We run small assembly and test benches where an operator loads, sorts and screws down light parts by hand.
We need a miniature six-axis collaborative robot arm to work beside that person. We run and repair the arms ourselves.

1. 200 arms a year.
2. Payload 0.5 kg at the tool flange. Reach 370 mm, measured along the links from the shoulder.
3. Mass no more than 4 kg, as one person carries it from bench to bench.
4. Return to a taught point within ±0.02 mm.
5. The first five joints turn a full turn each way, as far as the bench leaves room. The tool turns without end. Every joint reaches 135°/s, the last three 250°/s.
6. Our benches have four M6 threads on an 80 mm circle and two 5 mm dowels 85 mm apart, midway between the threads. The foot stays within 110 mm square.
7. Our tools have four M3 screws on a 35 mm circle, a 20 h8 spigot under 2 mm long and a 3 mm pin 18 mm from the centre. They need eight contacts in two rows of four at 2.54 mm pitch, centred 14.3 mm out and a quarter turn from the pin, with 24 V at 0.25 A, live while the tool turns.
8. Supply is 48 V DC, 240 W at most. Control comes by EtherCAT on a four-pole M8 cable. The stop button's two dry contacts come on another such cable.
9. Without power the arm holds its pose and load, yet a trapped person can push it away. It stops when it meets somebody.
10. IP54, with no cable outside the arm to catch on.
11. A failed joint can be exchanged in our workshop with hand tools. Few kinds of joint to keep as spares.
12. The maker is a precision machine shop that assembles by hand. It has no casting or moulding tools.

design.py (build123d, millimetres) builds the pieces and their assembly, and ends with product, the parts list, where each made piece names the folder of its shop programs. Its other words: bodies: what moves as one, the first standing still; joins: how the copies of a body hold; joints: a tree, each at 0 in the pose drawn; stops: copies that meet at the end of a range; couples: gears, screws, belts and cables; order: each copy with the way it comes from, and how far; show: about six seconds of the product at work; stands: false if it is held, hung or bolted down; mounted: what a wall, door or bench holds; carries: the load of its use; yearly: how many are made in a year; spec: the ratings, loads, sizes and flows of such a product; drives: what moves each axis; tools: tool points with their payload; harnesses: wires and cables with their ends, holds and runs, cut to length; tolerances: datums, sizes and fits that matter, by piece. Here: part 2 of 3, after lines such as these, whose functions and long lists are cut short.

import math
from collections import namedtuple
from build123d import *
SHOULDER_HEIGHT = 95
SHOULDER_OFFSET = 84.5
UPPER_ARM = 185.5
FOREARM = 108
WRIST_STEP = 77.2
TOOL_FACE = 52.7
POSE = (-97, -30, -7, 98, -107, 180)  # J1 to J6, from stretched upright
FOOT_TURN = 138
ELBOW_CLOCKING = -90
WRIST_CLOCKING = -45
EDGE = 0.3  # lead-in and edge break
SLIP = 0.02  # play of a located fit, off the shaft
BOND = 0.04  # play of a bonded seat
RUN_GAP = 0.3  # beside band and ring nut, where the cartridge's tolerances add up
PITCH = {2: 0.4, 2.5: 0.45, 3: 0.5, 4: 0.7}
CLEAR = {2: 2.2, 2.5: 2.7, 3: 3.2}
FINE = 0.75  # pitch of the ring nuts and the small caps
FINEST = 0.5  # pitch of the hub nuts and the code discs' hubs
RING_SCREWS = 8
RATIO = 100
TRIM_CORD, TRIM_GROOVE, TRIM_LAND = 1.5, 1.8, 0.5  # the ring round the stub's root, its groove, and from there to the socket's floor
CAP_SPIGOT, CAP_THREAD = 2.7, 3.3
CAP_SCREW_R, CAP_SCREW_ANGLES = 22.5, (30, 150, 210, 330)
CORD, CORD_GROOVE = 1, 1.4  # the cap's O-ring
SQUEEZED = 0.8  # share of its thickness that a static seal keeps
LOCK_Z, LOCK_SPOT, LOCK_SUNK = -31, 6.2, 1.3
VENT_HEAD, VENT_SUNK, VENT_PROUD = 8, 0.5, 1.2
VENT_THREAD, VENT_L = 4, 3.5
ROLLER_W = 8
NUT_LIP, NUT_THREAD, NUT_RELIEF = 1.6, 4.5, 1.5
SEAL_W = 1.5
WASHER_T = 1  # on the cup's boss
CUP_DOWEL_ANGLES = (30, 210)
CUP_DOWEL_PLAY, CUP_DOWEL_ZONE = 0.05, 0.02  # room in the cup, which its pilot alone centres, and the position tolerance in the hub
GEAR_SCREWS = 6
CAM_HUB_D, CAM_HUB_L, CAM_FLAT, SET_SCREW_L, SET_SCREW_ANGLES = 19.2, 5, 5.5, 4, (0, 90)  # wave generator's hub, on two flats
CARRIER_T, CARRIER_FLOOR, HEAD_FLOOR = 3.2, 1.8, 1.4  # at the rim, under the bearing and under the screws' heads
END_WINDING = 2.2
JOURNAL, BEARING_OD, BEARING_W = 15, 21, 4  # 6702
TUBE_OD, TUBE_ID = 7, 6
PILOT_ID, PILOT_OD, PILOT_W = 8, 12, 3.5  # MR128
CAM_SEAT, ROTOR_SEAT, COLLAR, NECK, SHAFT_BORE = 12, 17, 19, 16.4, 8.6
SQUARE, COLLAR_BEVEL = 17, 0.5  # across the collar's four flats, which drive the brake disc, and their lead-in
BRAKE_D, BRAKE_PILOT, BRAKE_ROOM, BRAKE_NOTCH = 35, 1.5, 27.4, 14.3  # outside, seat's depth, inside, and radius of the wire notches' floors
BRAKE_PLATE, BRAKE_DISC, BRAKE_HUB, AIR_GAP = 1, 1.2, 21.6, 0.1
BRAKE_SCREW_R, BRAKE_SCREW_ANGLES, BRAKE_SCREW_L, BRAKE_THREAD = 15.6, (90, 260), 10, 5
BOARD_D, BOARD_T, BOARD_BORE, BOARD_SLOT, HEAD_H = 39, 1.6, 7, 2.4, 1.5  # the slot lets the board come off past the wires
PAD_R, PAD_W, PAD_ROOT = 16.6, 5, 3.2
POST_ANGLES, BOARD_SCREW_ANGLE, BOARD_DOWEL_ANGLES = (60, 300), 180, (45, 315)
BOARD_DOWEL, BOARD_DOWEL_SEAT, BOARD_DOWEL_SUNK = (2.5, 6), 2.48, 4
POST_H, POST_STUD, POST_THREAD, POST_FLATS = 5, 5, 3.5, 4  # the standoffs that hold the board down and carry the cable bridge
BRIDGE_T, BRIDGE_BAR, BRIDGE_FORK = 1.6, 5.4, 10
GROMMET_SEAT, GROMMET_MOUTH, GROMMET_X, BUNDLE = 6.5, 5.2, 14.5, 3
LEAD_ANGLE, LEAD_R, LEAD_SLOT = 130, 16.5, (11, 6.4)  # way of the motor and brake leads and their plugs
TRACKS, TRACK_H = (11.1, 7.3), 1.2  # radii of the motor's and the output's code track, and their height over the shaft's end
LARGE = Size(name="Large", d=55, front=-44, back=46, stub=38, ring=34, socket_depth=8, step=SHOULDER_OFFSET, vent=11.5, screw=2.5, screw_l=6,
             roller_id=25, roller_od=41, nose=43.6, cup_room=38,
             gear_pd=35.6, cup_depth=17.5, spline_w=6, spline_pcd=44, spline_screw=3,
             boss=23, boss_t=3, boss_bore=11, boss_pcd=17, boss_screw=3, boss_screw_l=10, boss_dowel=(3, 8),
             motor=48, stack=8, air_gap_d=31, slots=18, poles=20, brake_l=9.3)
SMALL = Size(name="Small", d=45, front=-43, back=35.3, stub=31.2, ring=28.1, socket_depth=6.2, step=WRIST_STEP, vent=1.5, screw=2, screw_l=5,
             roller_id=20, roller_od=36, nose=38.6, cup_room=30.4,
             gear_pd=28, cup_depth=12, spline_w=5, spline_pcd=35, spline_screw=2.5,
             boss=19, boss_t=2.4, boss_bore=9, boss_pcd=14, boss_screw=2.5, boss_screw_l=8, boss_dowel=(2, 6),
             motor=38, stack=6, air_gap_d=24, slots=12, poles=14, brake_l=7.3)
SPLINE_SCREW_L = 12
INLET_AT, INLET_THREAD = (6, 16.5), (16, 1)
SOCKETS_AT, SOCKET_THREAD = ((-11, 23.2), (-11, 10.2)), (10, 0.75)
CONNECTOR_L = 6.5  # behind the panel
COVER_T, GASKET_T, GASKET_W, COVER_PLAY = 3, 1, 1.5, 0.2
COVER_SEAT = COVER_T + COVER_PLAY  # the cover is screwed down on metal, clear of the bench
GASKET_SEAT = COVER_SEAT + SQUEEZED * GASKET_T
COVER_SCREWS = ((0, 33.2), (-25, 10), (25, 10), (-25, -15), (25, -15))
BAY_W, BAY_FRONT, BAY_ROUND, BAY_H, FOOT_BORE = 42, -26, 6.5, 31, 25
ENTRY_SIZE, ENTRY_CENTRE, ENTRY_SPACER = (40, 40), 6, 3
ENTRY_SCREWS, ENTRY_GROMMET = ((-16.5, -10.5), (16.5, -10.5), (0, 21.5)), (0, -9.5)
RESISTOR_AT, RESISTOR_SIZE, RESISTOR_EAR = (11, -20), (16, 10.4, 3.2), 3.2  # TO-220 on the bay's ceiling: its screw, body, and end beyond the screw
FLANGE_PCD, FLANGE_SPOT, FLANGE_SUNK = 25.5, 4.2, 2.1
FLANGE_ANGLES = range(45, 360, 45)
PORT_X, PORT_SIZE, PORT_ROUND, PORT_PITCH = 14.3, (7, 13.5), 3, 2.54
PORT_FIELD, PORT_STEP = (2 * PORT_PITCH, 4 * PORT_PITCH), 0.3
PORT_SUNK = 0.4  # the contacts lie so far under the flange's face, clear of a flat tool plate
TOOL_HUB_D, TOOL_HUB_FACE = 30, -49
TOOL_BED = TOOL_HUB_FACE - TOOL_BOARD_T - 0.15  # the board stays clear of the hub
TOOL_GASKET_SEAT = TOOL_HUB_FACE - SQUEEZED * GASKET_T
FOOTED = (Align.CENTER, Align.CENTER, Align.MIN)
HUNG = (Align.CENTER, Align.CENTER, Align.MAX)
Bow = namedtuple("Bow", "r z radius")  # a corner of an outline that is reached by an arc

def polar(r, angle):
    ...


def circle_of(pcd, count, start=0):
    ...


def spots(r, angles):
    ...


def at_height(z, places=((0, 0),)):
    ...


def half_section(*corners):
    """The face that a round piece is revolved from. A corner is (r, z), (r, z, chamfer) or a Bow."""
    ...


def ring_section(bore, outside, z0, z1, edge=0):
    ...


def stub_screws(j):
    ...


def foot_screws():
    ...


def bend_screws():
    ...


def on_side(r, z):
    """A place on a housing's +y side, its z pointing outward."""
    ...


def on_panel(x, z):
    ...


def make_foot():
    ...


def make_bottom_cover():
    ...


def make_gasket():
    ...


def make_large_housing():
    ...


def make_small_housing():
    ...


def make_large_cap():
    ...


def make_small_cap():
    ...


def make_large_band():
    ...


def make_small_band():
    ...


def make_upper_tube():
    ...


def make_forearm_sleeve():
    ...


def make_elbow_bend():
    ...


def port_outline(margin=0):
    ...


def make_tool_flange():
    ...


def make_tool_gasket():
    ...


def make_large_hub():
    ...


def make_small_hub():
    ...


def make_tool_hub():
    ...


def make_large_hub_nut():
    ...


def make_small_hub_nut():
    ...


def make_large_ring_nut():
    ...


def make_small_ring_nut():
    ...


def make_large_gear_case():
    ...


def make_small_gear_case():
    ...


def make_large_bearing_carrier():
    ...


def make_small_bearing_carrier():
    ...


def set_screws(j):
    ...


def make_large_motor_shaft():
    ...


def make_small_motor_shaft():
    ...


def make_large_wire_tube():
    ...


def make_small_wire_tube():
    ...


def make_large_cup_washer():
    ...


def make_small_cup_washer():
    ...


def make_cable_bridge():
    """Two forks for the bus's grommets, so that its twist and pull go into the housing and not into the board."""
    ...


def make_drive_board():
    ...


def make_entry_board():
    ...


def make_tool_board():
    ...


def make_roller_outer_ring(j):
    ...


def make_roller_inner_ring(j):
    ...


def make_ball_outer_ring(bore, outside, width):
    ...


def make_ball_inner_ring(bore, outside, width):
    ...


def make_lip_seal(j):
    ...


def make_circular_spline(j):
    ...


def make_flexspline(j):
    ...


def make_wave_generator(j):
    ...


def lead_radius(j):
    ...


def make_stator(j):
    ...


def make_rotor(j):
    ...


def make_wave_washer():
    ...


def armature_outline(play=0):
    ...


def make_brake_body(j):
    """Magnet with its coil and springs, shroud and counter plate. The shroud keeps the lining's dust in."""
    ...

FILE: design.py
def make_brake_armature(j):
    """Drawn on the magnet, as under power. Without current the springs press it on the disc."""
    with BuildPart() as armature:
        extrude(Pos(0, 0, j.armature_z) * armature_outline(0.04), BRAKE_PLATE)
        Hole(COLLAR / 2 + 0.4)
    return armature.part


def make_brake_disc(j):
    with BuildPart() as disc:
        revolve(half_section((0, j.brake_z), (BRAKE_HUB / 2, j.brake_z), (BRAKE_HUB / 2, j.brake_z + BRAKE_PLATE + 0.04), (BRAKE_ROOM / 2 - 0.4, j.brake_z + BRAKE_PLATE + 0.04),
                             (BRAKE_ROOM / 2 - 0.4, j.armature_z - AIR_GAP), (0, j.armature_z - AIR_GAP)), Axis.Z)
        with BuildSketch(Plane.XY.offset(j.brake_z)):  # it slides on the shaft's flats
            Circle(COLLAR / 2 + 0.1)
            Rectangle(SQUARE + 0.06, SQUARE + 0.06, mode=Mode.INTERSECT)
        extrude(amount=j.brake_l, mode=Mode.SUBTRACT)
    return disc.part


def make_breather():
    top = VENT_SUNK + VENT_PROUD
    with BuildPart() as plug:  # its membrane lies under the hexagon socket
        add(socket_screw(VENT_THREAD, VENT_L, [(VENT_THREAD / 2, 0), (VENT_HEAD / 2, 0), (VENT_HEAD / 2, top, EDGE)], 2))
        with Locations((0, 0, -0.2)):
            Cylinder(1, VENT_L, align=HUNG, mode=Mode.SUBTRACT)
    return plug.part


MOTOR_DISC_FOOT, OUTPUT_DISC_FOOT, OUTPUT_DISC_LIP = SMALL.rear_bearing + BEARING_W - SMALL.shaft_end, 0.4, SMALL.tube_end - SMALL.shaft_end  # from the motor shaft's end
OUTPUT_DISC_BORE = 6.6  # its lip passes over the slip ring


def make_motor_code_disc():
    """It screws on the motor shaft, against the rear bearing, by two notches in its rim."""
    rim, recess = TRACKS[0] + 1.8, TRACKS[0] - 1.7
    with BuildPart() as disc:
        revolve(half_section((JOURNAL / 2, MOTOR_DISC_FOOT), (8.5, MOTOR_DISC_FOOT), (8.5, -1.1), (rim, -1.1), (rim, TRACK_H), (recess, TRACK_H), (recess, 0), (JOURNAL / 2, 0)), Axis.Z)
        with PolarLocations(rim, 2, 90):
            Box(1.6, 2, 5, mode=Mode.SUBTRACT)
    return disc.part


def make_output_code_disc():
    """It screws on the wire tube, until its lip meets the tube's end, by two flats."""
    rim, hub_r, top = TRACKS[1] + 1.6, PILOT_ID / 2 + 1, OUTPUT_DISC_LIP + 0.5
    with BuildPart() as disc:
        revolve(half_section((PILOT_ID / 2, OUTPUT_DISC_FOOT), (rim, OUTPUT_DISC_FOOT), (rim, TRACK_H), (hub_r, TRACK_H), (hub_r, top, 0.2), (OUTPUT_DISC_BORE / 2, top, EDGE),
                             (OUTPUT_DISC_BORE / 2, OUTPUT_DISC_LIP), (PILOT_ID / 2, OUTPUT_DISC_LIP)), Axis.Z)
        with Locations((0, 0, top)), PolarLocations(hub_r, 2):
            Box(1, 2 * hub_r, 1.8, align=HUNG, mode=Mode.SUBTRACT)
    return disc.part


READ_HEADS = ((-TRACKS[0], 0), (0, TRACKS[1]), (0, -TRACKS[1]))  # the mean of the two opposed heads is free of the output disc's run-out


def make_read_head():
    with BuildPart() as head:
        Box(4, 4, HEAD_H, align=HUNG)
        with Locations((0, 0, -HEAD_H)):
            Box(2.6, 1.6, 0.2, mode=Mode.SUBTRACT)
    return head.part


def make_grommet():
    with BuildPart() as grommet:
        revolve(half_section((BUNDLE / 2, -1, 0.4), (4.1, -1, 0.4), (4.1, 0), (GROMMET_SEAT / 2, 0), (GROMMET_SEAT / 2, BOARD_T), (4.1, BOARD_T),
                             (4.1, BOARD_T + 1, 0.4), (BUNDLE / 2, BOARD_T + 1, 0.4)), Axis.Z)
    return grommet.part


SLIP_RING_TOP, SLIP_RING_TIP = 9, -8  # from the board's underside


def make_slip_ring_stator():
    r = (GROMMET_SEAT - 0.1) / 2
    with BuildPart() as capsule:
        revolve(half_section((0, SLIP_RING_TOP), (r, SLIP_RING_TOP, EDGE), (r, 0, EDGE), (1.53, 0), (1.53, SLIP_RING_TOP - 1), (0, SLIP_RING_TOP - 1)), Axis.Z)
    return capsule.part


def make_slip_ring_rotor():
    r = (TUBE_ID - BOND) / 2
    with BuildPart() as rotor:
        revolve(half_section((0, SLIP_RING_TIP), (r, SLIP_RING_TIP, EDGE), (r, -0.3), (1.5, -0.3), (1.5, SLIP_RING_TOP - 1.2), (0, SLIP_RING_TOP - 1.2)), Axis.Z)
    return rotor.part


PORT_H = TOOL_FACE + TOOL_BED - PORT_SUNK


def port_contacts():
    return [(PORT_X + row * PORT_PITCH, column * PORT_PITCH) for row in (0.5, -0.5) for column in (-1.5, -0.5, 0.5, 1.5)]


def make_tool_port():
    with BuildPart() as block:
        extrude(port_outline(-0.1), PORT_STEP - PORT_H)
        with Locations((PORT_X, 0)):
            Box(*PORT_FIELD, PORT_H, align=HUNG)
        with Locations(*port_contacts()):
            Hole(0.95)
    return block.part


def make_tool_contact():
    with BuildPart() as contact:
        Cylinder(0.95, PORT_H, align=HUNG)
    return contact.part


def make_inlet_shell():
    r = INLET_THREAD[0] / 2
    with BuildPart() as shell:
        revolve(half_section((6, -CONNECTOR_L), (r, -CONNECTOR_L, 0.5), (r, 0), (9.5, 0), (9.5, 3.5, EDGE), (7.2, 3.5), (7.2, 5), (r, 5, 0.5), (r, 9, 0.5), (6, 9, EDGE)), Axis.Z)
    return shell.part


def make_inlet_insert():
    with BuildPart() as insert:
        with Locations((0, 0, -CONNECTOR_L)):
            Cylinder(6, CONNECTOR_L + 2, align=FOOTED)
        with GridLocations(6, 0, 2, 1):
            Cylinder(1.25, 8, align=FOOTED)
    return insert.part


def make_socket_shell():
    r = SOCKET_THREAD[0] / 2
    with BuildPart() as shell:  # takes an M8 x 1 plug, IEC 61076-2-104
        revolve(half_section((2.7, -CONNECTOR_L), (r, -CONNECTOR_L, 0.5), (r, 0), (5.75, 0), (5.75, 3, 0.5), (4, 3, EDGE), (4, -4), (2.7, -4)), Axis.Z)
    return shell.part


def make_socket_insert():
    with BuildPart() as insert:
        with Locations((0, 0, -CONNECTOR_L)):
            Cylinder(2.7, CONNECTOR_L + 2.5, align=FOOTED)
        with Locations((0, 0, 2.5)), PolarLocations(1.75, 4, 45):
            Hole(0.5, 5)
    return insert.part


def make_o_ring(bore, cord=CORD):
    with BuildPart() as ring:
        Torus((bore + cord) / 2, cord / 2)
    return ring.part


def make_spacer():
    with BuildPart() as spacer:
        revolve(ring_section(CLEAR[2.5], 5, 0, ENTRY_SPACER), Axis.Z)
    return spacer.part


def make_standoff():
    with BuildPart() as post:
        with BuildSketch():
            RegularPolygon(POST_FLATS / 2, 6, major_radius=False, rotation=30)
        extrude(amount=POST_H)
        Cylinder(2 / 2, POST_STUD, align=HUNG)
        with Locations((0, 0, POST_H)):
            Hole(2 / 2, POST_THREAD)
    return post.part


def make_dowel(d, length):  # ISO 8734
    with BuildPart() as pin:
        revolve(half_section((0, 0), (d / 2, 0, 0.1 * d), (d / 2, length, 0.1 * d), (0, length)), Axis.Z)
    return pin.part


def make_braking_resistor():
    with BuildPart() as resistor:
        with Locations((RESISTOR_EAR, 0)):
            Box(*RESISTOR_SIZE, align=(Align.MAX, Align.CENTER, Align.MAX))
        Hole(CLEAR[3] / 2)
    return resistor.part


def make_cover_screw():  # ISO 7046, M3 x 8
    with BuildPart() as screw:
        revolve(half_section((0, -8), (3 / 2, -8, EDGE), (3 / 2, -1.65), (2.75, -0.4), (2.75, 0), (0, 0)), Axis.Z)
        for plane in (Plane.XZ, Plane.YZ):
            with BuildSketch(plane):
                Polygon((-1.6, 0), (-0.5, -1.6), (0.5, -1.6), (1.6, 0), align=None)
            extrude(amount=0.35, both=True, mode=Mode.SUBTRACT)
    return screw.part


def socket_screw(d, length, head, key):
    """head: the corners from the shank to the rim of the top face."""
    top = head[-1][1]
    with BuildPart() as screw:
        revolve(half_section((0, -length), (d / 2, -length, 0.1 * d), *head, (0, top)), Axis.Z)
        with BuildSketch(Plane.XY.offset(top)):
            RegularPolygon(key / 2, 6, major_radius=False)
        extrude(amount=-0.4 * d, mode=Mode.SUBTRACT)
    return screw.part


def make_cap_screw(d, length):  # ISO 4762
    across, key = {2: (3.8, 1.5), 2.5: (4.5, 2), 3: (5.5, 2.5)}[d]
    return socket_screw(d, length, [(d / 2, 0), (across / 2, 0), (across / 2, d, 0.08 * d)], key)


def make_button_screw(d, length):  # ISO 7380
    across, high, key = {2.5: (4.7, 1.4, 1.5), 3: (5.7, 1.65, 2)}[d]
    return socket_screw(d, length, [(d / 2, 0), (across / 2, 0), (across / 2, 0.25), Bow(0.7 * key, high, -d)], key)


def make_set_screw():  # ISO 4026
    return socket_screw(3, SET_SCREW_L, [(3 / 2, 0)], 1.5)


def make_countersunk_screw(d, length):  # ISO 10642
    return socket_screw(d, length, [(d / 2, -0.62 * d), (1.12 * d, 0)], {2: 1.3, 2.5: 1.5, 3: 2}[d])


# ================================================================ where everything stands
AT_FOOT = Rot(0, 0, FOOT_TURN)
AT_ENTRY = AT_FOOT * Pos(0, 0, BAY_H - ENTRY_SPACER) * Rot(0, 180, 0)
AT_RESISTOR = AT_FOOT * Pos(*RESISTOR_AT, BAY_H)
J1 = Pos(0, 0, SHOULDER_HEIGHT) * Rot(0, 0, POSE[0])
J2 = J1 * Pos(SHOULDER_OFFSET, 0, 0) * Rot(0, 90, 0) * Rot(0, 0, 180 + POSE[1])
J3 = J2 * Pos(UPPER_ARM, 0, 0) * Rot(ELBOW_CLOCKING, 0, 0) * Rot(0, 0, 180)
AT_BEND = J3 * Pos(0, 0, -WRIST_STEP) * Rot(0, 0, 180 + POSE[2])
J4 = AT_BEND * Pos(FOREARM, 0, 0) * Rot(WRIST_CLOCKING, 0, 0) * Rot(0, 0, 180)
J5 = J4 * Pos(0, 0, -WRIST_STEP) * Rot(0, 0, 180 + POSE[3]) * Rot(0, -90, 0)
J6 = J5 * Pos(0, 0, -WRIST_STEP) * Rot(0, 0, POSE[4]) * Rot(0, -90, 0)
AT_UPPER, AT_SLEEVE = J2 * Rot(0, 90, 0), AT_BEND * Rot(0, 90, 0)

# at: the housing's place; out: the hub's; case, output: the bodies that these belong to
Module = namedtuple("Module", "n size at out case output speed")
MODULES = [Module(1, LARGE, J1, AT_FOOT * Pos(0, 0, SHOULDER_HEIGHT), "shoulder", "base", 180),
           Module(2, LARGE, J2, J2 * Rot(0, 0, -POSE[1]), "upper arm", "shoulder", 154),
           Module(3, SMALL, J3, J3 * Rot(0, 0, POSE[2]), "upper arm", "forearm", 180),
           Module(4, SMALL, J4, J4 * Rot(0, 0, POSE[3]), "forearm", "wrist 1", 288),
           Module(5, SMALL, J5, J5 * Rot(0, 0, POSE[4]), "wrist 1", "wrist 2", 324),
           Module(6, SMALL, J6, J6 * Rot(0, 0, POSE[5]), "wrist 2", "tool", 324)]
AT_TOOL = MODULES[5].out
AT_TOOL_BOARD = AT_TOOL * Pos(0, 0, TOOL_BED)


def in_housings(j, piece, places=(Location(),)):
    """Copies in each housing of one size."""
    return [m.at * place * piece for m in MODULES if m.size is j for place in places]


def on_hubs(j, piece, places=(Location(),)):
    """Copies that turn with each hub of one size."""
    return [m.out * place * piece for m in MODULES if m.size is j for place in places]


def in_all(piece, places):
    """Copies in all six housings; places gives their places for a size of joint."""
    return [m.at * place * piece for m in MODULES for place in places(m.size)]


def at_each(frame, piece, places):
    return [frame * place * piece for place in places]


if __name__ == "__main__":
    large_housing, grommet = make_large_housing(), make_grommet()
    large_screw, small_screw = make_countersunk_screw(LARGE.screw, LARGE.screw_l), make_countersunk_screw(SMALL.screw, SMALL.screw_l)
    assembly = Compound(children=[
        AT_FOOT * make_foot(),  # Foot-1
        AT_FOOT * Pos(0, 0, COVER_PLAY) * make_bottom_cover(),  # Bottom cover-1
        AT_FOOT * Pos(0, 0, (COVER_SEAT + GASKET_SEAT - GASKET_T) / 2) * make_gasket(),  # Gasket-1
        *at_each(AT_FOOT, make_cover_screw(), [p * Rot(180, 0, 0) for p in at_height(COVER_PLAY + 0.3, COVER_SCREWS)]),  # Cover screw
        AT_FOOT * on_panel(*INLET_AT) * make_inlet_shell(),  # Power inlet-1
        AT_FOOT * on_panel(*INLET_AT) * make_inlet_insert(),  # Power inlet insert-1
        *at_each(AT_FOOT, make_socket_shell(), [on_panel(*at) for at in SOCKETS_AT]),  # Signal socket
        *at_each(AT_FOOT, make_socket_insert(), [on_panel(*at) for at in SOCKETS_AT]),  # Signal socket insert
        AT_ENTRY * make_entry_board(),  # Entry board-1
        *at_each(AT_ENTRY, make_spacer(), at_height(-ENTRY_SPACER, ENTRY_SCREWS)),  # Spacer
        *at_each(AT_ENTRY, make_cap_screw(2.5, 10), at_height(BOARD_T, ENTRY_SCREWS)),  # Entry board screw
        AT_RESISTOR * make_braking_resistor(),  # Braking resistor-1
        AT_RESISTOR * Pos(0, 0, -RESISTOR_SIZE[2]) * Rot(180, 0, 0) * make_button_screw(3, 10),  # Resistor screw-1
        J1 * large_housing,  # Base housing-1
        J2 * large_housing,  # Shoulder housing-1
        *in_housings(SMALL, make_small_housing()),  # Small housing
        AT_UPPER * make_upper_tube(),  # Upper tube-1
        AT_BEND * make_elbow_bend(),  # Elbow bend-1
        AT_SLEEVE * make_forearm_sleeve(),  # Forearm sleeve-1
        *at_each(AT_FOOT, large_screw, foot_screws()),  # Large ring screw
        *in_housings(LARGE, large_screw, stub_screws(LARGE)),  # Large ring screw
        *in_housings(SMALL, small_screw, stub_screws(SMALL)),  # Small ring screw
        *at_each(AT_BEND, small_screw, bend_screws()),  # Small ring screw
        *in_housings(LARGE, make_large_cap()),  # Large cap
        *in_housings(SMALL, make_small_cap()),  # Small cap
        *in_housings(LARGE, make_o_ring(LARGE.d - 4), at_height(LARGE.rear - CORD_GROOVE / 2)),  # Large O-ring
        *in_housings(SMALL, make_o_ring(SMALL.d - 4), at_height(SMALL.rear - CORD_GROOVE / 2)),  # Small O-ring
        *in_housings(LARGE, make_button_screw(2.5, 16), at_height(LARGE.back, [polar(CAP_SCREW_R, a) for a in CAP_SCREW_ANGLES])),  # Cap screw
        *in_housings(LARGE, make_o_ring(2.5), at_height(LARGE.rear - CAP_SPIGOT + SQUEEZED * CORD / 2, [polar(CAP_SCREW_R, a) for a in CAP_SCREW_ANGLES])),  # Screw O-ring
        *in_housings(LARGE, make_large_band()),  # Large band
        *in_housings(SMALL, make_small_band()),  # Small band
        *in_housings(LARGE, make_o_ring(LARGE.trim_bore, TRIM_CORD), [Plane.YZ.offset(LARGE.trim_x + TRIM_GROOVE / 2).location]),  # Large trim ring
        *in_housings(SMALL, make_o_ring(SMALL.trim_bore, TRIM_CORD), [Plane.YZ.offset(SMALL.trim_x + TRIM_GROOVE / 2).location]),  # Small trim ring
        *in_all(make_breather(), lambda j: [on_side(j.r - VENT_SUNK, j.vent)]),  # Breather
        *on_hubs(LARGE, make_large_hub()),  # Large hub
        *on_hubs(SMALL, make_small_hub())[:3],  # Small hub
        AT_TOOL * make_tool_hub(),  # Tool hub-1
        *in_housings(LARGE, make_large_ring_nut()),  # Large ring nut
        *in_housings(SMALL, make_small_ring_nut()),  # Small ring nut
        *in_housings(LARGE, make_lip_seal(LARGE)),  # Large lip seal
        *in_housings(SMALL, make_lip_seal(SMALL)),  # Small lip seal
        *in_housings(LARGE, make_roller_outer_ring(LARGE)),  # Large roller bearing outer ring
        *in_housings(SMALL, make_roller_outer_ring(SMALL)),  # Small roller bearing outer ring
        *on_hubs(LARGE, make_roller_inner_ring(LARGE)),  # Large roller bearing inner ring
        *on_hubs(SMALL, make_roller_inner_ring(SMALL)),  # Small roller bearing inner ring
        *on_hubs(LARGE, make_large_hub_nut()),  # Large hub nut
        *on_hubs(SMALL, make_small_hub_nut()),  # Small hub nut
        *on_hubs(LARGE, make_dowel(*LARGE.boss_dowel), at_height(LARGE.dowel_z, spots(LARGE.boss_pcd / 2, CUP_DOWEL_ANGLES))),  # Large cup dowel
        *on_hubs(SMALL, make_dowel(*SMALL.boss_dowel), at_height(SMALL.dowel_z, spots(SMALL.boss_pcd / 2, CUP_DOWEL_ANGLES))),  # Small cup dowel
        *in_housings(LARGE, make_large_gear_case()),  # Large gear case
        *in_housings(SMALL, make_small_gear_case()),  # Small gear case
        *in_all(make_button_screw(3, 6), lambda j: [on_side(j.r - LOCK_SUNK, LOCK_Z)]),  # Lock screw
        *on_hubs(LARGE, make_flexspline(LARGE)),  # Large flexspline
        *on_hubs(SMALL, make_flexspline(SMALL)),  # Small flexspline
        *on_hubs(LARGE, make_large_cup_washer(), at_height(LARGE.washer_z)),  # Large cup washer
        *on_hubs(SMALL, make_small_cup_washer(), at_height(SMALL.washer_z)),  # Small cup washer
        *on_hubs(LARGE, make_cap_screw(LARGE.boss_screw, LARGE.boss_screw_l), at_height(LARGE.washer_z + WASHER_T, circle_of(LARGE.boss_pcd, GEAR_SCREWS))),  # Large cup screw
        *on_hubs(SMALL, make_cap_screw(SMALL.boss_screw, SMALL.boss_screw_l), at_height(SMALL.washer_z + WASHER_T, circle_of(SMALL.boss_pcd, GEAR_SCREWS))),  # Small cup screw
        *in_housings(LARGE, make_circular_spline(LARGE)),  # Large circular spline
        *in_housings(SMALL, make_circular_spline(SMALL)),  # Small circular spline
        *in_housings(LARGE, make_wave_generator(LARGE)),  # Large wave generator
        *in_housings(SMALL, make_wave_generator(SMALL)),  # Small wave generator
        *in_all(make_set_screw(), set_screws),  # Set screw
        *in_housings(LARGE, make_large_bearing_carrier()),  # Large bearing carrier
        *in_housings(SMALL, make_small_bearing_carrier()),  # Small bearing carrier
        *in_housings(LARGE, make_button_screw(LARGE.spline_screw, SPLINE_SCREW_L), at_height(LARGE.carrier_z + HEAD_FLOOR, circle_of(LARGE.spline_pcd, GEAR_SCREWS))),  # Large spline screw
        *in_housings(SMALL, make_button_screw(SMALL.spline_screw, SPLINE_SCREW_L), at_height(SMALL.carrier_z + HEAD_FLOOR, circle_of(SMALL.spline_pcd, GEAR_SCREWS))),  # Small spline screw
        *in_housings(LARGE, make_large_motor_shaft()),  # Large motor shaft
        *in_housings(SMALL, make_small_motor_shaft()),  # Small motor shaft
        *in_housings(LARGE, make_stator(LARGE)),  # Large stator
        *in_housings(SMALL, make_stator(SMALL)),  # Small stator
        *in_housings(LARGE, make_rotor(LARGE)),  # Large rotor
        *in_housings(SMALL, make_rotor(SMALL)),  # Small rotor
        *in_all(make_ball_outer_ring(JOURNAL, BEARING_OD, BEARING_W), lambda j: at_height(j.front_bearing) + at_height(j.rear_bearing)),  # Shaft bearing outer ring
        *in_all(make_ball_inner_ring(JOURNAL, BEARING_OD, BEARING_W), lambda j: at_height(j.front_bearing) + at_height(j.rear_bearing)),  # Shaft bearing inner ring
        *in_all(make_wave_washer(), lambda j: at_height(j.rear_bearing + BEARING_W)),  # Wave washer
        *in_housings(LARGE, make_brake_body(LARGE)),  # Large brake body
        *in_housings(SMALL, make_brake_body(SMALL)),  # Small brake body
        *in_housings(LARGE, make_brake_armature(LARGE)),  # Large brake armature
        *in_housings(SMALL, make_brake_armature(SMALL)),  # Small brake armature
        *in_housings(LARGE, make_brake_disc(LARGE)),  # Large brake disc
        *in_housings(SMALL, make_brake_disc(SMALL)),  # Small brake disc
        *in_all(make_cap_screw(2, BRAKE_SCREW_L), lambda j: at_height(j.deck, spots(BRAKE_SCREW_R, BRAKE_SCREW_ANGLES))),  # Brake screw
        *on_hubs(LARGE, make_large_wire_tube()),  # Large wire tube
        *on_hubs(SMALL, make_small_wire_tube()),  # Small wire tube
        *in_all(make_ball_outer_ring(PILOT_ID, PILOT_OD, PILOT_W), lambda j: at_height(j.shaft_end - PILOT_W)),  # Tube bearing outer ring
        *in_all(make_ball_inner_ring(PILOT_ID, PILOT_OD, PILOT_W), lambda j: at_height(j.shaft_end - PILOT_W)),  # Tube bearing inner ring
        *in_all(make_motor_code_disc(), lambda j: at_height(j.shaft_end)),  # Motor encoder disc
        *in_all(make_output_code_disc(), lambda j: at_height(j.shaft_end)),  # Output encoder disc
        *in_all(make_read_head(), lambda j: at_height(j.board_z, READ_HEADS)),  # Encoder read head
        *in_all(make_drive_board(), lambda j: at_height(j.board_z)),  # Drive board
        *in_all(make_dowel(*BOARD_DOWEL), lambda j: at_height(j.board_z - BOARD_DOWEL_SUNK, spots(PAD_R, BOARD_DOWEL_ANGLES))),  # Board dowel
        *in_all(make_cap_screw(2, 5), lambda j: at_height(j.board_z + BOARD_T, [polar(PAD_R, BOARD_SCREW_ANGLE)])),  # Drive board screw
        *in_all(make_standoff(), lambda j: at_height(j.board_z + BOARD_T, spots(PAD_R, POST_ANGLES))),  # Standoff
        *in_all(make_cable_bridge(), lambda j: at_height(j.bridge_z)),  # Cable bridge
        *in_all(make_cap_screw(2, 4), lambda j: at_height(j.bridge_z + BRIDGE_T, spots(PAD_R, POST_ANGLES))),  # Bridge screw
        *in_all(grommet, lambda j: at_height(j.bridge_z, [(GROMMET_X, 0)])),  # Grommet
        *in_all(grommet, lambda j: at_height(j.bridge_z))[:5],  # Grommet
        AT_ENTRY * Pos(*ENTRY_GROMMET) * grommet,  # Grommet-12
        J6 * Pos(0, 0, SMALL.board_z) * make_slip_ring_stator(),  # Slip ring stator-1
        AT_TOOL * Pos(0, 0, SMALL.board_z) * make_slip_ring_rotor(),  # Slip ring rotor-1
        AT_TOOL * make_tool_flange(),  # Tool flange-1
        *at_each(AT_TOOL, make_cap_screw(2, 4), [Pos(*polar(FLANGE_PCD / 2, a), FLANGE_SUNK - TOOL_FACE) * Rot(180, 0, 0) for a in FLANGE_ANGLES]),  # Flange screw
        AT_TOOL * Pos(0, 0, (TOOL_GASKET_SEAT + TOOL_HUB_FACE - GASKET_T) / 2) * make_tool_gasket(),  # Tool gasket-1
        AT_TOOL_BOARD * make_tool_board(),  # Tool board-1
        AT_TOOL_BOARD * make_tool_port(),  # Tool port-1
        *at_each(AT_TOOL_BOARD, make_tool_contact(), at_height(0, port_contacts())),  # Tool contact
    ])


# ================================================================ the product
def point(frame, *xyz):
    return [round(v, 4) for v in (frame * Pos(*xyz)).position]


def way(frame, *xyz):
    return [round(v, 7) for v in (frame * Pos(*xyz)).position - frame.position]


def copies(name, batch, count):
    return [f"{name}-{(batch - 1) * count + k + 1}" for k in range(count)]


def sized(m, name, count=1):
    """A joint's copies of a piece that comes in two sizes."""
    special = {(1, "housing"): "Base housing-1", (2, "housing"): "Shoulder housing-1", (6, "hub"): "Tool hub-1"}
    names = copies(f"{m.size.name} {name}", m.n if m.size is LARGE else m.n - 2, count)
    return names if count > 1 else special.get((m.n, name), names[0])


def stub_ring(m):
    return copies(f"{m.size.name} ring screw", m.n + 1 if m.size is LARGE else m.n - 2, RING_SCREWS)


def centre_piece(m):
    return f"Grommet-{6 + m.n}" if m.n < 6 else "Slip ring stator-1"


def made(name, material, finish, **more):
    return {name: {"folder": name.lower().replace(" ", "_"), "material": material, "finish": finish, **more}}


def unit(bought, material, finish, grams, **more):
    return {"bought": bought, "material": material, "finish": finish, "grams": grams, **more}


def thread(male, d, pitch, z0, z1):
    return {"male": male, "d": d, "pitch": pitch, "from": [0, 0, z0], "to": [0, 0, z1]}


AL, AL_HARD, STAINLESS, SHEET, ACETAL = "aluminium 6061-T6", "aluminium 7075-T6", "stainless steel 303", "stainless steel 304", "acetal (POM)"
SPRING_SHEET = "spring steel"  # hardened and tempered strip
BRIGHT = "#e4e6e9 anodised aluminium"


def housing_threads(j):
    cap = [thread(False, j.thread, FINE, j.rear - CAP_SPIGOT, j.rear - CAP_SPIGOT - CAP_THREAD - 0.3)] if j is SMALL else []
    return [thread(False, j.thread, FINE, j.front, j.front + NUT_THREAD + 0.5), *cap]


def hub_thread(j):
    return thread(True, j.roller_id, FINEST, j.clamp_z - EDGE, j.cup_z)


def hub_tolerances(j):
    """The dowel holes are placed from the cup's seat and pilot."""
    seat, pilot = [0, j.boss_pcd / 2, j.cup_z], [(j.boss_bore - SLIP) / 2, 0, j.cup_z + j.boss_t / 2]
    holes = [{"at": [x, y, j.cup_z - 1], "size": "H7", "position": CUP_DOWEL_ZONE} for x, y in spots(j.boss_pcd / 2, CUP_DOWEL_ANGLES)]
    return {"general": "ISO 2768-mK", "datums": [seat, pilot], "features": [{"at": pilot, "size": "h8"}, *holes]}


def dowel(d, length):
    return unit(f"hardened dowel pin {d} m6 x {length}, steel, ISO 8734", "hardened steel, 60 HRC", "ground steel", round(0.0062 * d * d * length, 2))


def pieces_of(j, gear, motor, holds, grams):
    """Gear set, motor, brake and lip seal are made to order in these sizes."""
    size = j.name
    hub_threads = [{"male": False, "d": 3, "pitch": PITCH[3], "from": point(place, 0, 0, 0), "to": point(place, 0, 0, CAM_SEAT / 2 - CAM_FLAT - SET_SCREW_L)} for place in set_screws(j)]
    brake_threads = [{"male": False, "d": 2, "pitch": PITCH[2], "from": point(place, 0, 0, 0), "to": point(place, 0, 0, -BRAKE_THREAD)}
                     for place in at_height(j.bulkhead, spots(BRAKE_SCREW_R, BRAKE_SCREW_ANGLES))]
    bearing = f"crossed roller bearing {j.roller_id} x {j.roller_od} x {ROLLER_W}, sealed"
    brake = f"spring-applied disc brake {BRAKE_D} x {j.brake_l}, enclosed, {holds} N m, 48 V, held off with 0.6 W"
    return {
        **made(f"{size} cap", ACETAL, "black plastic", **({"threads": [thread(True, j.thread, FINE, j.rear - CAP_SPIGOT - 0.9, j.rear - CAP_SPIGOT - CAP_THREAD + 0.5)]} if j is SMALL else {})),
        **made(f"{size} band", AL, "#a4a7ab anodised aluminium"),
        **made(f"{size} hub", AL_HARD, "aluminium", threads=[hub_thread(j)]),  # only its seal track is hard-anodised
        **made(f"{size} ring nut", AL_HARD, "#a4a7ab anodised aluminium", threads=[thread(True, j.thread, FINE, j.front - RUN_GAP + NUT_RELIEF, j.front + NUT_THREAD - 0.5)]),
        **made(f"{size} hub nut", STAINLESS, "stainless steel", threads=[thread(False, j.roller_id, FINEST, j.clamp_z, j.cup_z)]),
        **made(f"{size} cup washer", SPRING_SHEET, "stainless steel"),
        **made(f"{size} gear case", AL_HARD, "aluminium"),
        **made(f"{size} bearing carrier", AL_HARD, "aluminium"),
        **made(f"{size} motor shaft", "alloy steel 42CrMo4", "steel", threads=[thread(True, JOURNAL, FINEST, j.shaft_thread, j.shaft_end)]),
        **made(f"{size} wire tube", SHEET, "stainless steel", threads=[thread(True, PILOT_ID, FINEST, j.shaft_end, j.tube_end)]),
        f"{size} circular spline": unit(gear, "cast iron", "grey steel", grams[0]),
        f"{size} flexspline": unit(gear, "alloy steel", "bright steel", grams[1]),
        f"{size} wave generator": unit(gear, "bearing steel", "bright steel", grams[2], threads=hub_threads),
        f"{size} stator": unit(motor, "laminated silicon steel, copper", "copper", grams[3]),
        f"{size} rotor": unit(motor, "steel ring with neodymium magnets", "nickel", grams[4]),
        f"{size} roller bearing outer ring": unit(bearing, "bearing steel", "ground steel", grams[5]),
        f"{size} roller bearing inner ring": unit(bearing, "bearing steel", "ground steel", grams[6]),
        f"{size} brake body": unit(brake, "steel, copper", "zinc steel", grams[7], threads=brake_threads),
        f"{size} brake armature": unit(brake, "steel", "blackened steel", 2.2),
        f"{size} brake disc": unit(brake, "friction lining on steel", "grey steel", 1.6),
        f"{size} cup dowel": dowel(*j.boss_dowel),
        f"{size} trim ring": {"bought": f"ORING {j.trim_bore:g}x{TRIM_CORD}", "material": "silicone", "finish": "#8cc8c6 rubber"},
        f"{size} lip seal": unit(f"rotary shaft lip seal {j.seal_id} x {j.seal_od} x {SEAL_W}", "rubber NBR", "black rubber", 0.4),
        f"{size} O-ring": {"bought": f"ORING {j.d - 4}x{CORD}", "material": "rubber NBR"},
        f"{size} ring screw": {"bought": f"ISO10642 M{j.screw}x{j.screw_l}", "finish": "blackened steel"},
        f"{size} cup screw": {"bought": f"ISO4762 M{j.boss_screw}x{j.boss_screw_l}", "material": "alloy steel, class 12.9"},
        f"{size} spline screw": {"bought": f"ISO7380 M{j.spline_screw}x{SPLINE_SCREW_L}"},
    }


INLET = "circular power inlet M16, 2 pins, male, 125 V 7 A"
SOCKET = "circular connector M8, 4 pins, female, screw-in, 30 V 3 A"
SLIP_RING = "capsule slip ring 6.4, 4 circuits, 48 V 1 A"
PORT = "spring-pin target connector 2 x 4, pitch 2.54, 2 A"
PIECES = {
    **made("Foot", AL, BRIGHT), **made("Bottom cover", "aluminium 5052-H32", "aluminium"), **made("Gasket", "rubber EPDM", "black rubber"),
    **made("Base housing", AL, "#5c6470 anodised aluminium", folder="large_housing", threads=housing_threads(LARGE)),
    **made("Shoulder housing", AL, BRIGHT, folder="large_housing", threads=housing_threads(LARGE)),
    **made("Small housing", AL, BRIGHT, threads=housing_threads(SMALL)),

    **made("Upper tube", AL, BRIGHT), **made("Elbow bend", AL, BRIGHT), **made("Forearm sleeve", AL, BRIGHT), **made("Tool flange", AL, BRIGHT),
    **made("Tool hub", STAINLESS, "stainless steel", threads=[hub_thread(SMALL)]), **made("Tool gasket", "rubber EPDM", "black rubber"),
    **made("Cable bridge", "aluminium 5052-H32", "aluminium"),
    **made("Entry board", "FR4", "green"), **made("Drive board", "FR4", "green"), **made("Tool board", "FR4", "green"),
    **pieces_of(LARGE, "strain wave reducer, high-torque short cup component set 14, 100 to 1, 10 N m, hollow cam 12",
                "frameless torque motor 48 x 8, bore 17, 48 V, 0.22 N m at 1.8 A", 0.13, (43, 18, 34, 66, 27, 27, 20, 35)),
    **pieces_of(SMALL, "strain wave reducer, short cup component set 11, 100 to 1, 3.5 N m, hollow cam 12",
                "frameless torque motor 38 x 6, bore 17, 48 V, 0.07 N m at 1.1 A", 0.055, (25, 9, 22, 38, 8.5, 23.6, 16.4, 26)),
    "Shaft bearing outer ring": unit("ball bearing 6702-2RS C3, 15 x 21 x 4", "bearing steel", "ground steel", 1.5),
    "Shaft bearing inner ring": unit("ball bearing 6702-2RS C3, 15 x 21 x 4", "bearing steel", "ground steel", 1.9),
    "Tube bearing outer ring": unit("ball bearing MR128-2RS C3, 8 x 12 x 3.5", "bearing steel", "ground steel", 0.5),
    "Tube bearing inner ring": unit("ball bearing MR128-2RS C3, 8 x 12 x 3.5", "bearing steel", "ground steel", 0.5),
    "Wave washer": unit("wave spring washer for bearing 6702, 20.6 x 18.4 x 0.4, four waves, 55 N", "spring steel", "blackened steel", 0.2),
    "Breather": unit("screw-in membrane breather M4, IP67", "stainless steel", "nickel", 0.8, threads=[thread(True, VENT_THREAD, PITCH[VENT_THREAD], -VENT_L, 0)]),
    "Board dowel": dowel(*BOARD_DOWEL),
    "Standoff": unit(f"male-female hexagon standoff M2 x {POST_H} + {POST_STUD}, {POST_FLATS} across flats", "brass", "brass", 0.6,
                     threads=[thread(True, 2, PITCH[2], 0, -POST_STUD), thread(False, 2, PITCH[2], POST_H, POST_H - POST_THREAD)]),
    "Braking resistor": unit("thick-film power resistor TO-220, insulated, 22 ohm, takes 150 J in a pulse", "ceramic, epoxy", "black plastic", 2),
    "Set screw": {"bought": f"ISO4026 M3x{SET_SCREW_L}"},
    "Screw O-ring": {"bought": f"ORING 2.5x{CORD}", "material": "rubber NBR"},
    "Motor encoder disc": unit("optical absolute encoder disc 26 on threaded hub", "aluminium", "chrome", 1.8, threads=[thread(False, JOURNAL, FINEST, MOTOR_DISC_FOOT, 0)]),
    "Output encoder disc": unit("optical absolute encoder disc 18 on threaded hub", "aluminium", "chrome", 0.6,
                                threads=[thread(False, PILOT_ID, FINEST, OUTPUT_DISC_FOOT, OUTPUT_DISC_LIP)]),
    "Encoder read head": unit("reflective optical absolute encoder read head, 3.3 V, SPI, 20 bit", "epoxy", "black plastic", 0.1),
    "Grommet": unit("slit rubber grommet for a 6.5 hole, grips 3, 1.6 panel", "rubber NBR", "black rubber", 0.2),
    "Slip ring stator": unit(SLIP_RING, "stainless steel", "stainless steel", 1.5),
    "Slip ring rotor": unit(SLIP_RING, "PBT-GF30", "black plastic", 0.5),
    "Tool port": unit(PORT, "PBT-GF30", "black plastic", 0.3),
    "Tool contact": unit(PORT, "brass", "gold", 0.07),
    "Power inlet": unit(INLET, "brass, nickel plated", "nickel", 13, threads=[thread(True, *INLET_THREAD, -CONNECTOR_L, 0)]),
    "Power inlet insert": unit(INLET, "PA6", "black plastic", 2),
    "Signal socket": unit(SOCKET, "brass, nickel plated", "nickel", 3.5, threads=[thread(True, *SOCKET_THREAD, -CONNECTOR_L, 0)]),
    "Signal socket insert": unit(SOCKET, "PA6", "black plastic", 0.6),
    "Spacer": unit("spacer sleeve 5 x 2.7 x 3", "brass", "nickel", 0.3),
    "Cover screw": unit("countersunk screw M3 x 8, cross recess, ISO 7046", "stainless steel", "stainless steel", 0.4, threads=[thread(True, 3, PITCH[3], -1.65, -8)]),
    "Entry board screw": {"bought": "ISO4762 M2.5x10"},
    "Drive board screw": {"bought": "ISO4762 M2x5"},
    "Brake screw": {"bought": f"ISO4762 M2x{BRAKE_SCREW_L}"},
    "Bridge screw": {"bought": "ISO4762 M2x4"},
    "Resistor screw": {"bought": "ISO7380 M3x10"},
    "Flange screw": {"bought": "ISO4762 M2x4"},
    "Cap screw": {"bought": "ISO7380 M2.5x16", "finish": "stainless steel"},
    "Lock screw": {"bought": "ISO7380 M3x6", "finish": "brass"},
}

FOOT_RING = copies("Large ring screw", 1, RING_SCREWS)
BEND_RINGS = copies("Small ring screw", 5, RING_SCREWS), copies("Small ring screw", 6, RING_SCREWS)
BODIES = {"base": ["Foot-1"], "shoulder": [], "upper arm": ["Upper tube-1"], "forearm": ["Elbow bend-1", "Forearm sleeve-1", *BEND_RINGS[0], *BEND_RINGS[1]], "wrist 1": [], "wrist 2": [],
          "tool": ["Tool flange-1", "Tool gasket-1", "Tool board-1", "Tool port-1", "Slip ring rotor-1", *copies("Tool contact", 1, 8), *copies("Flange screw", 1, len(FLANGE_ANGLES))]}
# All screws and the code discs go in with removable thread locker, the screw rings' spigots with a film of sealant, and the caps' O-rings with grease.
# The tool board lies on insulating adhesive, which also seals the port's window. A dab of silicone keeps the slip ring from turning.
# Inserts and contacts come pressed into their connectors.
JOINS = [["Tool port-1", "Tool board-1", "solder"], ["Tool board-1", "Tool flange-1", "glue"], ["Slip ring stator-1", "Cable bridge-6", "glue"],
         ["Slip ring rotor-1", "Small wire tube-4", "glue"], ["Power inlet insert-1", "Power inlet-1", "press"],
         *([f"Signal socket insert-{k}", f"Signal socket-{k}", "press"] for k in (1, 2)), *([contact, "Tool port-1", "press"] for contact in copies("Tool contact", 1, 8))]
FROM_ZERO = (POSE[0] - FOOT_TURN + 180, *POSE[1:])  # J1 to J5 run a full turn each way from upright, with J2 parallel to the connector face
JOINTS, STOPS, COUPLES, DRIVES = [], [], [], []
for m in MODULES:
    outer_rings, inner_rings = copies("Shaft bearing outer ring", m.n, 2), copies("Shaft bearing inner ring", m.n, 2)
    heads, shaft, tube = copies("Encoder read head", m.n, len(READ_HEADS)), sized(m, "motor shaft"), sized(m, "wire tube")
    BODIES[m.case] += [*(sized(m, name) for name in ("housing", "cap", "O-ring", "band", "trim ring", "ring nut", "lip seal", "roller bearing outer ring", "gear case",
                                                     "circular spline", "bearing carrier", "stator", "brake body")),
                       *(f"{name}-{m.n}" for name in ("Lock screw", "Breather", "Wave washer", "Drive board", "Drive board screw", "Cable bridge", "Grommet")),
                       *(copy for name in ("Brake screw", "Board dowel", "Standoff", "Bridge screw") for copy in copies(name, m.n, 2)), centre_piece(m), *outer_rings, *heads,
                       *stub_ring(m), *sized(m, "spline screw", GEAR_SCREWS), *(copies("Cap screw", m.n, 4) + copies("Screw O-ring", m.n, 4) if m.size is LARGE else [])]
    # The cup's screws alone hold 26 N m at a large joint and 14 at a small one; its dowels carry the gear's momentary limit.
    BODIES[m.output] += [*(sized(m, name) for name in ("hub", "roller bearing inner ring", "hub nut", "flexspline", "cup washer", "wire tube")),
                         *sized(m, "cup screw", GEAR_SCREWS), *sized(m, "cup dowel", 2), f"Tube bearing inner ring-{m.n}", f"Output encoder disc-{m.n}"]
    BODIES[f"J{m.n} rotor"] = [shaft, sized(m, "rotor"), sized(m, "wave generator"), sized(m, "brake disc"), *inner_rings, *copies("Set screw", m.n, 2),
                               *(f"{name}-{m.n}" for name in ("Motor encoder disc", "Tube bearing outer ring"))]
    # The brake holds 13 N m at a large joint and 5.5 at a small one. With the gear's friction it slips below the peak torque, so a dead arm can be pushed away.
    armature = sized(m, "brake armature")
    BODIES[f"J{m.n} brake armature"] = [armature]
    JOINS += [[sized(m, "stator"), sized(m, "housing"), "glue"], [sized(m, "rotor"), shaft, "glue"], [tube, sized(m, "hub"), "glue"],
              [sized(m, "ring nut"), sized(m, "housing"), "glue"],  # thread locker; the nut clamps the cartridge with 3.5 kN
              [sized(m, "roller bearing inner ring"), sized(m, "hub"), "glue"], [sized(m, "hub nut"), sized(m, "hub"), "glue"],
              [inner_rings[0], shaft, "press"], [f"Tube bearing outer ring-{m.n}", shaft, "press"], [f"Tube bearing inner ring-{m.n}", tube, "glue"],
              *([pin, sized(m, "hub"), "press"] for pin in sized(m, "cup dowel", 2)), *([pin, sized(m, "housing"), "press"] for pin in copies("Board dowel", m.n, 2)),
              [sized(m, "band"), sized(m, "ring nut"), "press"], [sized(m, "lip seal"), sized(m, "ring nut"), "press"], *([head, f"Drive board-{m.n}", "solder"] for head in heads)]
    # J1 and J2 stand on their hubs and turn their housings; the others turn their hubs
    on, moves = (m.output, m.case) if m.size is LARGE else (m.case, m.output)
    line = {"type": "hinge", "at": point(m.at, 0, 0, 0), "axis": way(m.at, 0, 0, 1)}
    JOINTS += [{"name": f"J{m.n}", "on": on, "moves": moves, **line, **({"range": [-360 - FROM_ZERO[m.n - 1], 360 - FROM_ZERO[m.n - 1]]} if m.n < 6 else {})},
               {"name": f"J{m.n} rotor", "on": m.case, "moves": f"J{m.n} rotor", **line},
               {"name": f"J{m.n} brake", "type": "slide", "on": m.case, "moves": f"J{m.n} brake armature", "at": point(m.at, 0, 0, m.size.armature_z), "axis": way(m.at, 0, 0, -1),
                "range": [0, AIR_GAP], "holds_by": [armature, sized(m, "brake body")]}]  # held off by the coil and on by the unit's own springs
    STOPS += [{"joint": f"J{m.n} brake", "at": end, "between": [armature, sized(m, name)]} for end, name in ((0, "brake body"), (AIR_GAP, "brake disc"))]
    COUPLES.append({"follows": f"J{m.n} rotor", "drive": f"J{m.n}", "ratio": RATIO if m.size is LARGE else -RATIO,
                    "between": [sized(m, "wave generator"), sized(m, "flexspline")], "unit": True})
    # rated: the gear's rating; peak: what the drive's 2.2 A gives through the large gear at 70%, and the small gear's own limit
    rated, peak = (10, 19) if m.size is LARGE else (3.5, 8)
    DRIVES.append({"joint": f"J{m.n}", "by": [sized(m, "stator"), sized(m, "rotor")], "rated": rated, "peak": peak, "speed": m.speed, "brake": True})


def put(names, side=None, travel=100):
    return {"put": [names] if isinstance(names, str) else names, **({"from": side, "travel": travel} if side else {})}


def ring_steps(names, frame, places):
    return [put(name, way(frame * place, 0, 0, 1), 15) for name, place in zip(names, places)]


def module_steps(m):
    """Rotor, gear cartridge, board and joint, each built aside in turn."""
    rear, front, side = way(m.at, 0, 0, 1), way(m.at, 0, 0, -1), way(m.at, 0, 1, 0)
    bearings = [list(pair) for pair in zip(copies("Shaft bearing inner ring", m.n, 2), copies("Shaft bearing outer ring", m.n, 2))]
    return [
        {"group": f"rotor {m.n}", "steps": [
            put(sized(m, "motor shaft")), put(sized(m, "rotor"), front), put(bearings[0], front), put(sized(m, "bearing carrier"), front), put(sized(m, "wave generator"), front),
            *ring_steps(copies("Set screw", m.n, 2), m.at, set_screws(m.size))]},
        {"group": f"nut {m.n}", "steps": [put(sized(m, "ring nut")), put(sized(m, "lip seal"), rear)]},
        {"group": f"cartridge {m.n}", "steps": [
            put(sized(m, "hub")), put(sized(m, "cup dowel", 2), rear), put(f"@nut {m.n}", rear), put([sized(m, "roller bearing inner ring"), sized(m, "roller bearing outer ring")], rear),
            *(put(sized(m, name), rear) for name in ("hub nut", "gear case", "flexspline", "cup washer")), put(sized(m, "cup screw", GEAR_SCREWS), rear),
            put(sized(m, "wire tube"), rear), put(sized(m, "circular spline"), rear), put(f"@rotor {m.n}", rear), put(sized(m, "spline screw", GEAR_SCREWS), rear),
            put([f"Tube bearing inner ring-{m.n}", f"Tube bearing outer ring-{m.n}"], rear)]},
        {"group": f"board {m.n}", "steps": [put(f"Drive board-{m.n}"), put(copies("Encoder read head", m.n, len(READ_HEADS)), front, 20)]},
        {"group": f"joint {m.n}", "steps": [
            put(sized(m, "housing")), put(copies("Board dowel", m.n, 2), rear), put(sized(m, "trim ring"), way(m.at, 1, 0, 0), 20), put(f"Breather-{m.n}", side, 20),
            put(f"Wave washer-{m.n}", front), put(bearings[1], front), put([sized(m, f"brake {part}") for part in ("body", "armature", "disc")], front),
            put(copies("Brake screw", m.n, 2), rear), put(sized(m, "stator"), front), put(f"@cartridge {m.n}", front), put(f"Lock screw-{m.n}", side, 20), put(sized(m, "band"), front),
            put(f"Motor encoder disc-{m.n}", rear), put(f"Output encoder disc-{m.n}", rear), *([put(["Slip ring stator-1", "Slip ring rotor-1"], rear)] if m.n == 6 else []),
            put(f"@board {m.n}", rear), put([f"Drive board screw-{m.n}", *copies("Standoff", m.n, 2)], rear)]}]


def on_by_stub(m):
    return [*module_steps(m), put(f"@joint {m.n}", way(m.at, -1, 0, 0), 30), *ring_steps(stub_ring(m), m.at, stub_screws(m.size))]


def bridge_steps(m):
    """The bridge goes on once the bus's plug has been drawn up from the stub; the slit grommets close round the wires."""
    rear = way(m.at, 0, 0, 1)
    grommets = [put(f"Grommet-{m.n}", way(m.at, 1, 0, 0), 20), *([put(centre_piece(m), way(m.at, -1, 0, 0), 20)] if m.n < 6 else [])]
    return [{"group": f"bridge {m.n}", "steps": [put(f"Cable bridge-{m.n}"), *grommets]}, put(f"@bridge {m.n}", rear, 25), put(copies("Bridge screw", m.n, 2), rear, 25)]


def cap_steps(m):
    rear, seals = way(m.at, 0, 0, 1), [sized(m, "O-ring"), *(copies("Screw O-ring", m.n, 4) if m.size is LARGE else [])]
    return [{"group": f"cap {m.n}", "steps": [put(sized(m, "cap")), *(put(seal, way(m.at, 0, 0, -1), 20) for seal in seals)]}, put(f"@cap {m.n}", rear, 25),
            *([put(copies("Cap screw", m.n, 4), rear, 25)] if m.size is LARGE else [])]


UP, DOWN, PANEL_OUT = [0, 0, 1], [0, 0, -1], way(AT_FOOT, 0, -1, 0)
ORDER = [
    put("Foot-1"), put("Braking resistor-1", DOWN, 50), put("Resistor screw-1", DOWN, 50),
    put(["Power inlet-1", "Power inlet insert-1"], PANEL_OUT, 40), *(put([f"Signal socket-{k}", f"Signal socket insert-{k}"], PANEL_OUT, 40) for k in (1, 2)),
    *module_steps(MODULES[0]), put("@joint 1", UP, 30), *ring_steps(FOOT_RING, AT_FOOT, foot_screws()),
    put(copies("Spacer", 1, 3), DOWN, 50), {"group": "entry board", "steps": [put("Entry board-1"), put("Grommet-12", PANEL_OUT, 20)]}, put("@entry board", DOWN, 50),
    put(copies("Entry board screw", 1, 3), DOWN, 50),
    *module_steps(MODULES[1]), put("@joint 2", way(J2, 0, 0, 1), 30), *ring_steps(stub_ring(MODULES[0]), J1, stub_screws(LARGE)),
    put("Upper tube-1", way(J2, 1, 0, 0), 30), *ring_steps(stub_ring(MODULES[1]), J2, stub_screws(LARGE)),
    *on_by_stub(MODULES[2]),
    put("Elbow bend-1", way(J3, 0, 0, -1), 30), *ring_steps(BEND_RINGS[0], AT_BEND, bend_screws()[:RING_SCREWS]),
    put("Forearm sleeve-1", way(AT_BEND, 1, 0, 0), 30), *ring_steps(BEND_RINGS[1], AT_BEND, bend_screws()[RING_SCREWS:]),
    *on_by_stub(MODULES[3]), *on_by_stub(MODULES[4]), *on_by_stub(MODULES[5]),
    {"group": "tool board", "steps": [put("Tool board-1"), put(["Tool port-1", *copies("Tool contact", 1, 8)], way(J6, 0, 0, -1), 20)]},
    {"group": "flange", "steps": [put("Tool flange-1"), put("@tool board", way(J6, 0, 0, 1), 20), put("Tool gasket-1", way(J6, 0, 0, 1), 20)]},
    put("@flange", way(J6, 0, 0, -1), 20), put(copies("Flange screw", 1, len(FLANGE_ANGLES)), way(J6, 0, 0, -1), 20),
    *(step for m in MODULES for step in bridge_steps(m) + cap_steps(m)),
    put("Gasket-1", DOWN, 20), put("Bottom cover-1", DOWN, 20), put(copies("Cover screw", 1, len(COVER_SCREWS)), DOWN, 20),
]

# Rails: 48 V, 5 A from the outside supply, by the power inlet and the entry board's 5 A fuse. Behind it, +48V feeds motors and brakes through the two stop
#   switches, on two pairs of wires from board to board; AUX, fused at 0.75 A, stays on for the processors and, through the slip ring, for the tool.
#   Each board makes its own 3.3 V (0.2 A); the tool board makes the port's 24 V (0.25 A, behind a resettable fuse that holds 0.35 A). The converters bear 60 V.
# Braking: above 51 V the entry board switches +48V on the 22 ohm resistor, 118 W, which gives its heat to the foot.
# Motors: three leads to J3 of the joint's own drive board (bridge 2.5 A peak). Brakes: two leads to J4 of that board (83 mA to lift, 33 to hold, fused at 0.25 A).
# Encoders: three read heads are soldered under the drive board. The entry board keeps each joint's turn in FRAM, and asks for it anew if the dead arm was moved.
# Data: EtherCAT at the lower socket, entry board, then CAN FD at 5 Mbit/s on a twisted pair along the bus.
# Stop: the stop button's two dry contacts close two loops at the upper socket (24 V, 10 mA at most, so swapped cables do no harm). Each loop opens a switch of
#   its own in +48V, which takes the power from every bridge and brake; loop B also runs along the bus to each gate driver and brake switch. All are read back.
# Cap: beside a person, two processors on each drive board watch speed and torque, each by its own encoder and current reading. Either one can take the power
#   from the joint's bridge and brake.
# Twist: the bus lies as loose, greased, fine-stranded wires that fill a quarter of the tube. A full turn over the 69 on a small joint's axis shears their
#   0.05 strands by 0.2% and draws in 0.3 of slack.
BUS = ("+48V", "+48V", "GND", "GND", "CANH", "CANL", "AUX", "STOP_B")
BUS_WIRES = (*(f"AWG24 PTFE flex {colour}" for colour in ("red", "red", "black", "black")), *(f"AWG28 PTFE flex twisted pair {colour}" for colour in ("yellow", "green")),
             *(f"AWG28 PTFE flex {colour}" for colour in ("orange", "violet")))
EITHER_SOCKET = "not needed: a drive board's two bus sockets are wired in parallel"
BUS_AMPS, AUX_AMPS = (5, 3.8, 2.6, 1.9, 1.3, 0.7), 0.75  # into J1 to J6
LOOP_Z = 14  # of the loops from plug to grommet, over the drive board's underside


def grommet_hold(name, frame, x, y, z, after):
    return {"by": name, "at": point(frame, x, y, z + BRIDGE_T / 2), "along": way(frame, 0, 0, 1), "after": after}


def by_axis(m):
    """Plug, hold and way of the bus from a drive board down the wire tube. This end is threaded and pinned on the bench: the bus is part of the joint."""
    j = m.size
    return ({"board": f"Drive board-{m.n}", "ref": "J2", "fitted_in_place": True, "keyed": EITHER_SOCKET}, [21, point(m.at, -2.5, -5.5, j.board_z + LOOP_Z)],
            grommet_hold(centre_piece(m), m.at, 0, 0, j.bridge_z, f"@bridge {m.n}"), [point(m.at, 0, 0, j.deck), point(m.at, 0, 0, j.roller_z - 1)])


def by_stub(m):
    """The same out through the stub. Here the joints part: the whole plug passes the board's notch and the channel."""
    j = m.size
    return ({"board": f"Drive board-{m.n}", "ref": "J1", "keyed": EITHER_SOCKET, "after": f"@bridge {m.n}"}, [26, point(m.at, 8, -7, j.board_z + LOOP_Z)],
            grommet_hold(f"Grommet-{m.n}", m.at, GROMMET_X, 0, j.bridge_z, f"@bridge {m.n}"),
            [point(m.at, GROMMET_X + 2.5, 0, j.deck + 2), point(m.at, GROMMET_X + 3.5, 0, j.channel[0] + 2), point(m.at, j.floor, 0, 1.5)])


def bus_harness(m, start, end, between, free, after, **cover):
    """The bus into one joint; free is its length from grommet to grommet."""
    amps = (*[BUS_AMPS[m.n - 1] / 2] * 4, 0.02, 0.02, AUX_AMPS, 0.01)
    wires = [[net, f"a.{k + 1}", f"b.{k + 1}", kind, amps[k]] for k, (net, kind) in enumerate(zip(BUS, BUS_WIRES))]
    return {"name": f"Bus to J{m.n}", "after": after, "ends": {"a": start[0], "b": end[0]}, "holds": {"ga": start[2], "gb": end[2]},
            "runs": [["a", *start[1], "ga"], {"via": ["ga", free, *start[3], *between, *end[3][::-1], "gb"], **cover}, ["gb", *end[1], "b"]], "wires": wires}


def drive_leads(m):
    j, board = m.size, f"Drive board-{m.n}"
    rise = lambda angle: [point(m.at, *polar(LEAD_R, angle), z) for z in (j.deck - 1, j.board_z + 4)]
    motor = {"on": sized(m, "stator"), "by": "lead", "at": point(m.at, *polar(lead_radius(j), LEAD_ANGLE), j.stack_end + END_WINDING), "out": way(m.at, 0, 0, 1),
             "row": way(m.at, *polar(1, LEAD_ANGLE + 90), 0), "pitch": 1.05}
    notch = m.at * Rot(0, 0, LEAD_ANGLE)
    brake = {"on": sized(m, "brake body"), "by": "lead", "at": point(notch, BRAKE_NOTCH, -3, j.bulkhead - 2), "out": way(notch, 0.6, 0, 0.8), "row": way(notch, 0, 1, 0), "pitch": 0.75}
    return [{"name": f"J{m.n} motor", "after": f"@joint {m.n}", "ends": {"m": motor, "b": {"board": board, "ref": "J3"}},
             "runs": [["m", 50 if j is LARGE else 45, *rise(LEAD_ANGLE), point(m.at, -5, 13, j.board_z + LOOP_Z), "b"]],
             "wires": [[net, f"m.{k + 1}", f"b.{k + 1}", f"AWG24 PTFE {colour}", 1.1] for k, (net, colour) in enumerate(zip("UVW", ("brown", "white", "blue")))]},
            {"name": f"J{m.n} brake", "after": f"@joint {m.n}", "ends": {"s": brake, "b": {"board": board, "ref": "J4"}},
             "runs": [["s", 40, *rise(LEAD_ANGLE - 9), point(m.at, -11, 10, j.board_z + 11.5), "b"]],
             "wires": [["COIL", "s.1", "b.1", "AWG30 PTFE red", 0.04], ["BRAKE", "s.2", "b.2", "AWG30 PTFE grey", 0.04]]}]


def panel_harness(name, insert, spot, pins, ref, free, lead_by, wires):
    place = AT_FOOT * on_panel(*spot) * Pos(0, 0, -CONNECTOR_L)
    cups = {"on": insert, "by": "solder", "at": point(place, 0, 0, 0), "out": way(place, 0, 0, -1), "pins": {str(k + 1): point(place, x, y, 0) for k, (x, y) in enumerate(pins)}}
    return {"name": name, "after": "@entry board", "ends": {"p": cups, "b": {"board": "Entry board-1", "ref": ref}},
            "runs": [{"via": ["p", free, point(AT_FOOT, *lead_by), "b"], "cover": "twisted"}], "wires": wires}


def slip_ring_leads(name, piece, frame, z, out, board, pins, free, lead_by):
    nets = zip(("AUX", "GND", "CANH", "CANL"), ("red", "black", "yellow", "green"), pins, (0.2, 0.2, 0.02, 0.02))
    ring = {"on": piece, "by": "lead", "at": point(frame, 0, 0, z), "out": way(frame, 0, 0, out), "pins": {str(k + 1): point(frame, x, y, z) for k, (x, y) in enumerate(circle_of(1.2, 4))}}
    return {"name": name, "after": "@joint 6", "ends": {"r": ring, "b": board}, "runs": [["r", free, point(frame, *lead_by), "b"]],
            "wires": [[net, f"r.{k + 1}", f"b.{pin}", f"AWG28 PTFE {colour}", amps] for k, (net, colour, pin, amps) in enumerate(nets)]}


M1, M2, M3, M4, M5, M6 = MODULES
FROM_ENTRY = ({"board": "Entry board-1", "ref": "J4", "after": "@entry board"}, [28, point(AT_ENTRY, -3, -6, 15)], grommet_hold("Grommet-12", AT_ENTRY, *ENTRY_GROMMET, 0, "@entry board"), [])
RESISTOR_LEGS = {"on": "Braking resistor-1", "by": "solder", "at": point(AT_RESISTOR, RESISTOR_EAR - RESISTOR_SIZE[0], 0, -RESISTOR_SIZE[2] / 2),
                 "out": way(AT_RESISTOR, -1, 0, 0), "row": way(AT_RESISTOR, 0, 1, 0), "pitch": 5.08}
SOCKET_PINS = circle_of(3.5, 4, 45)
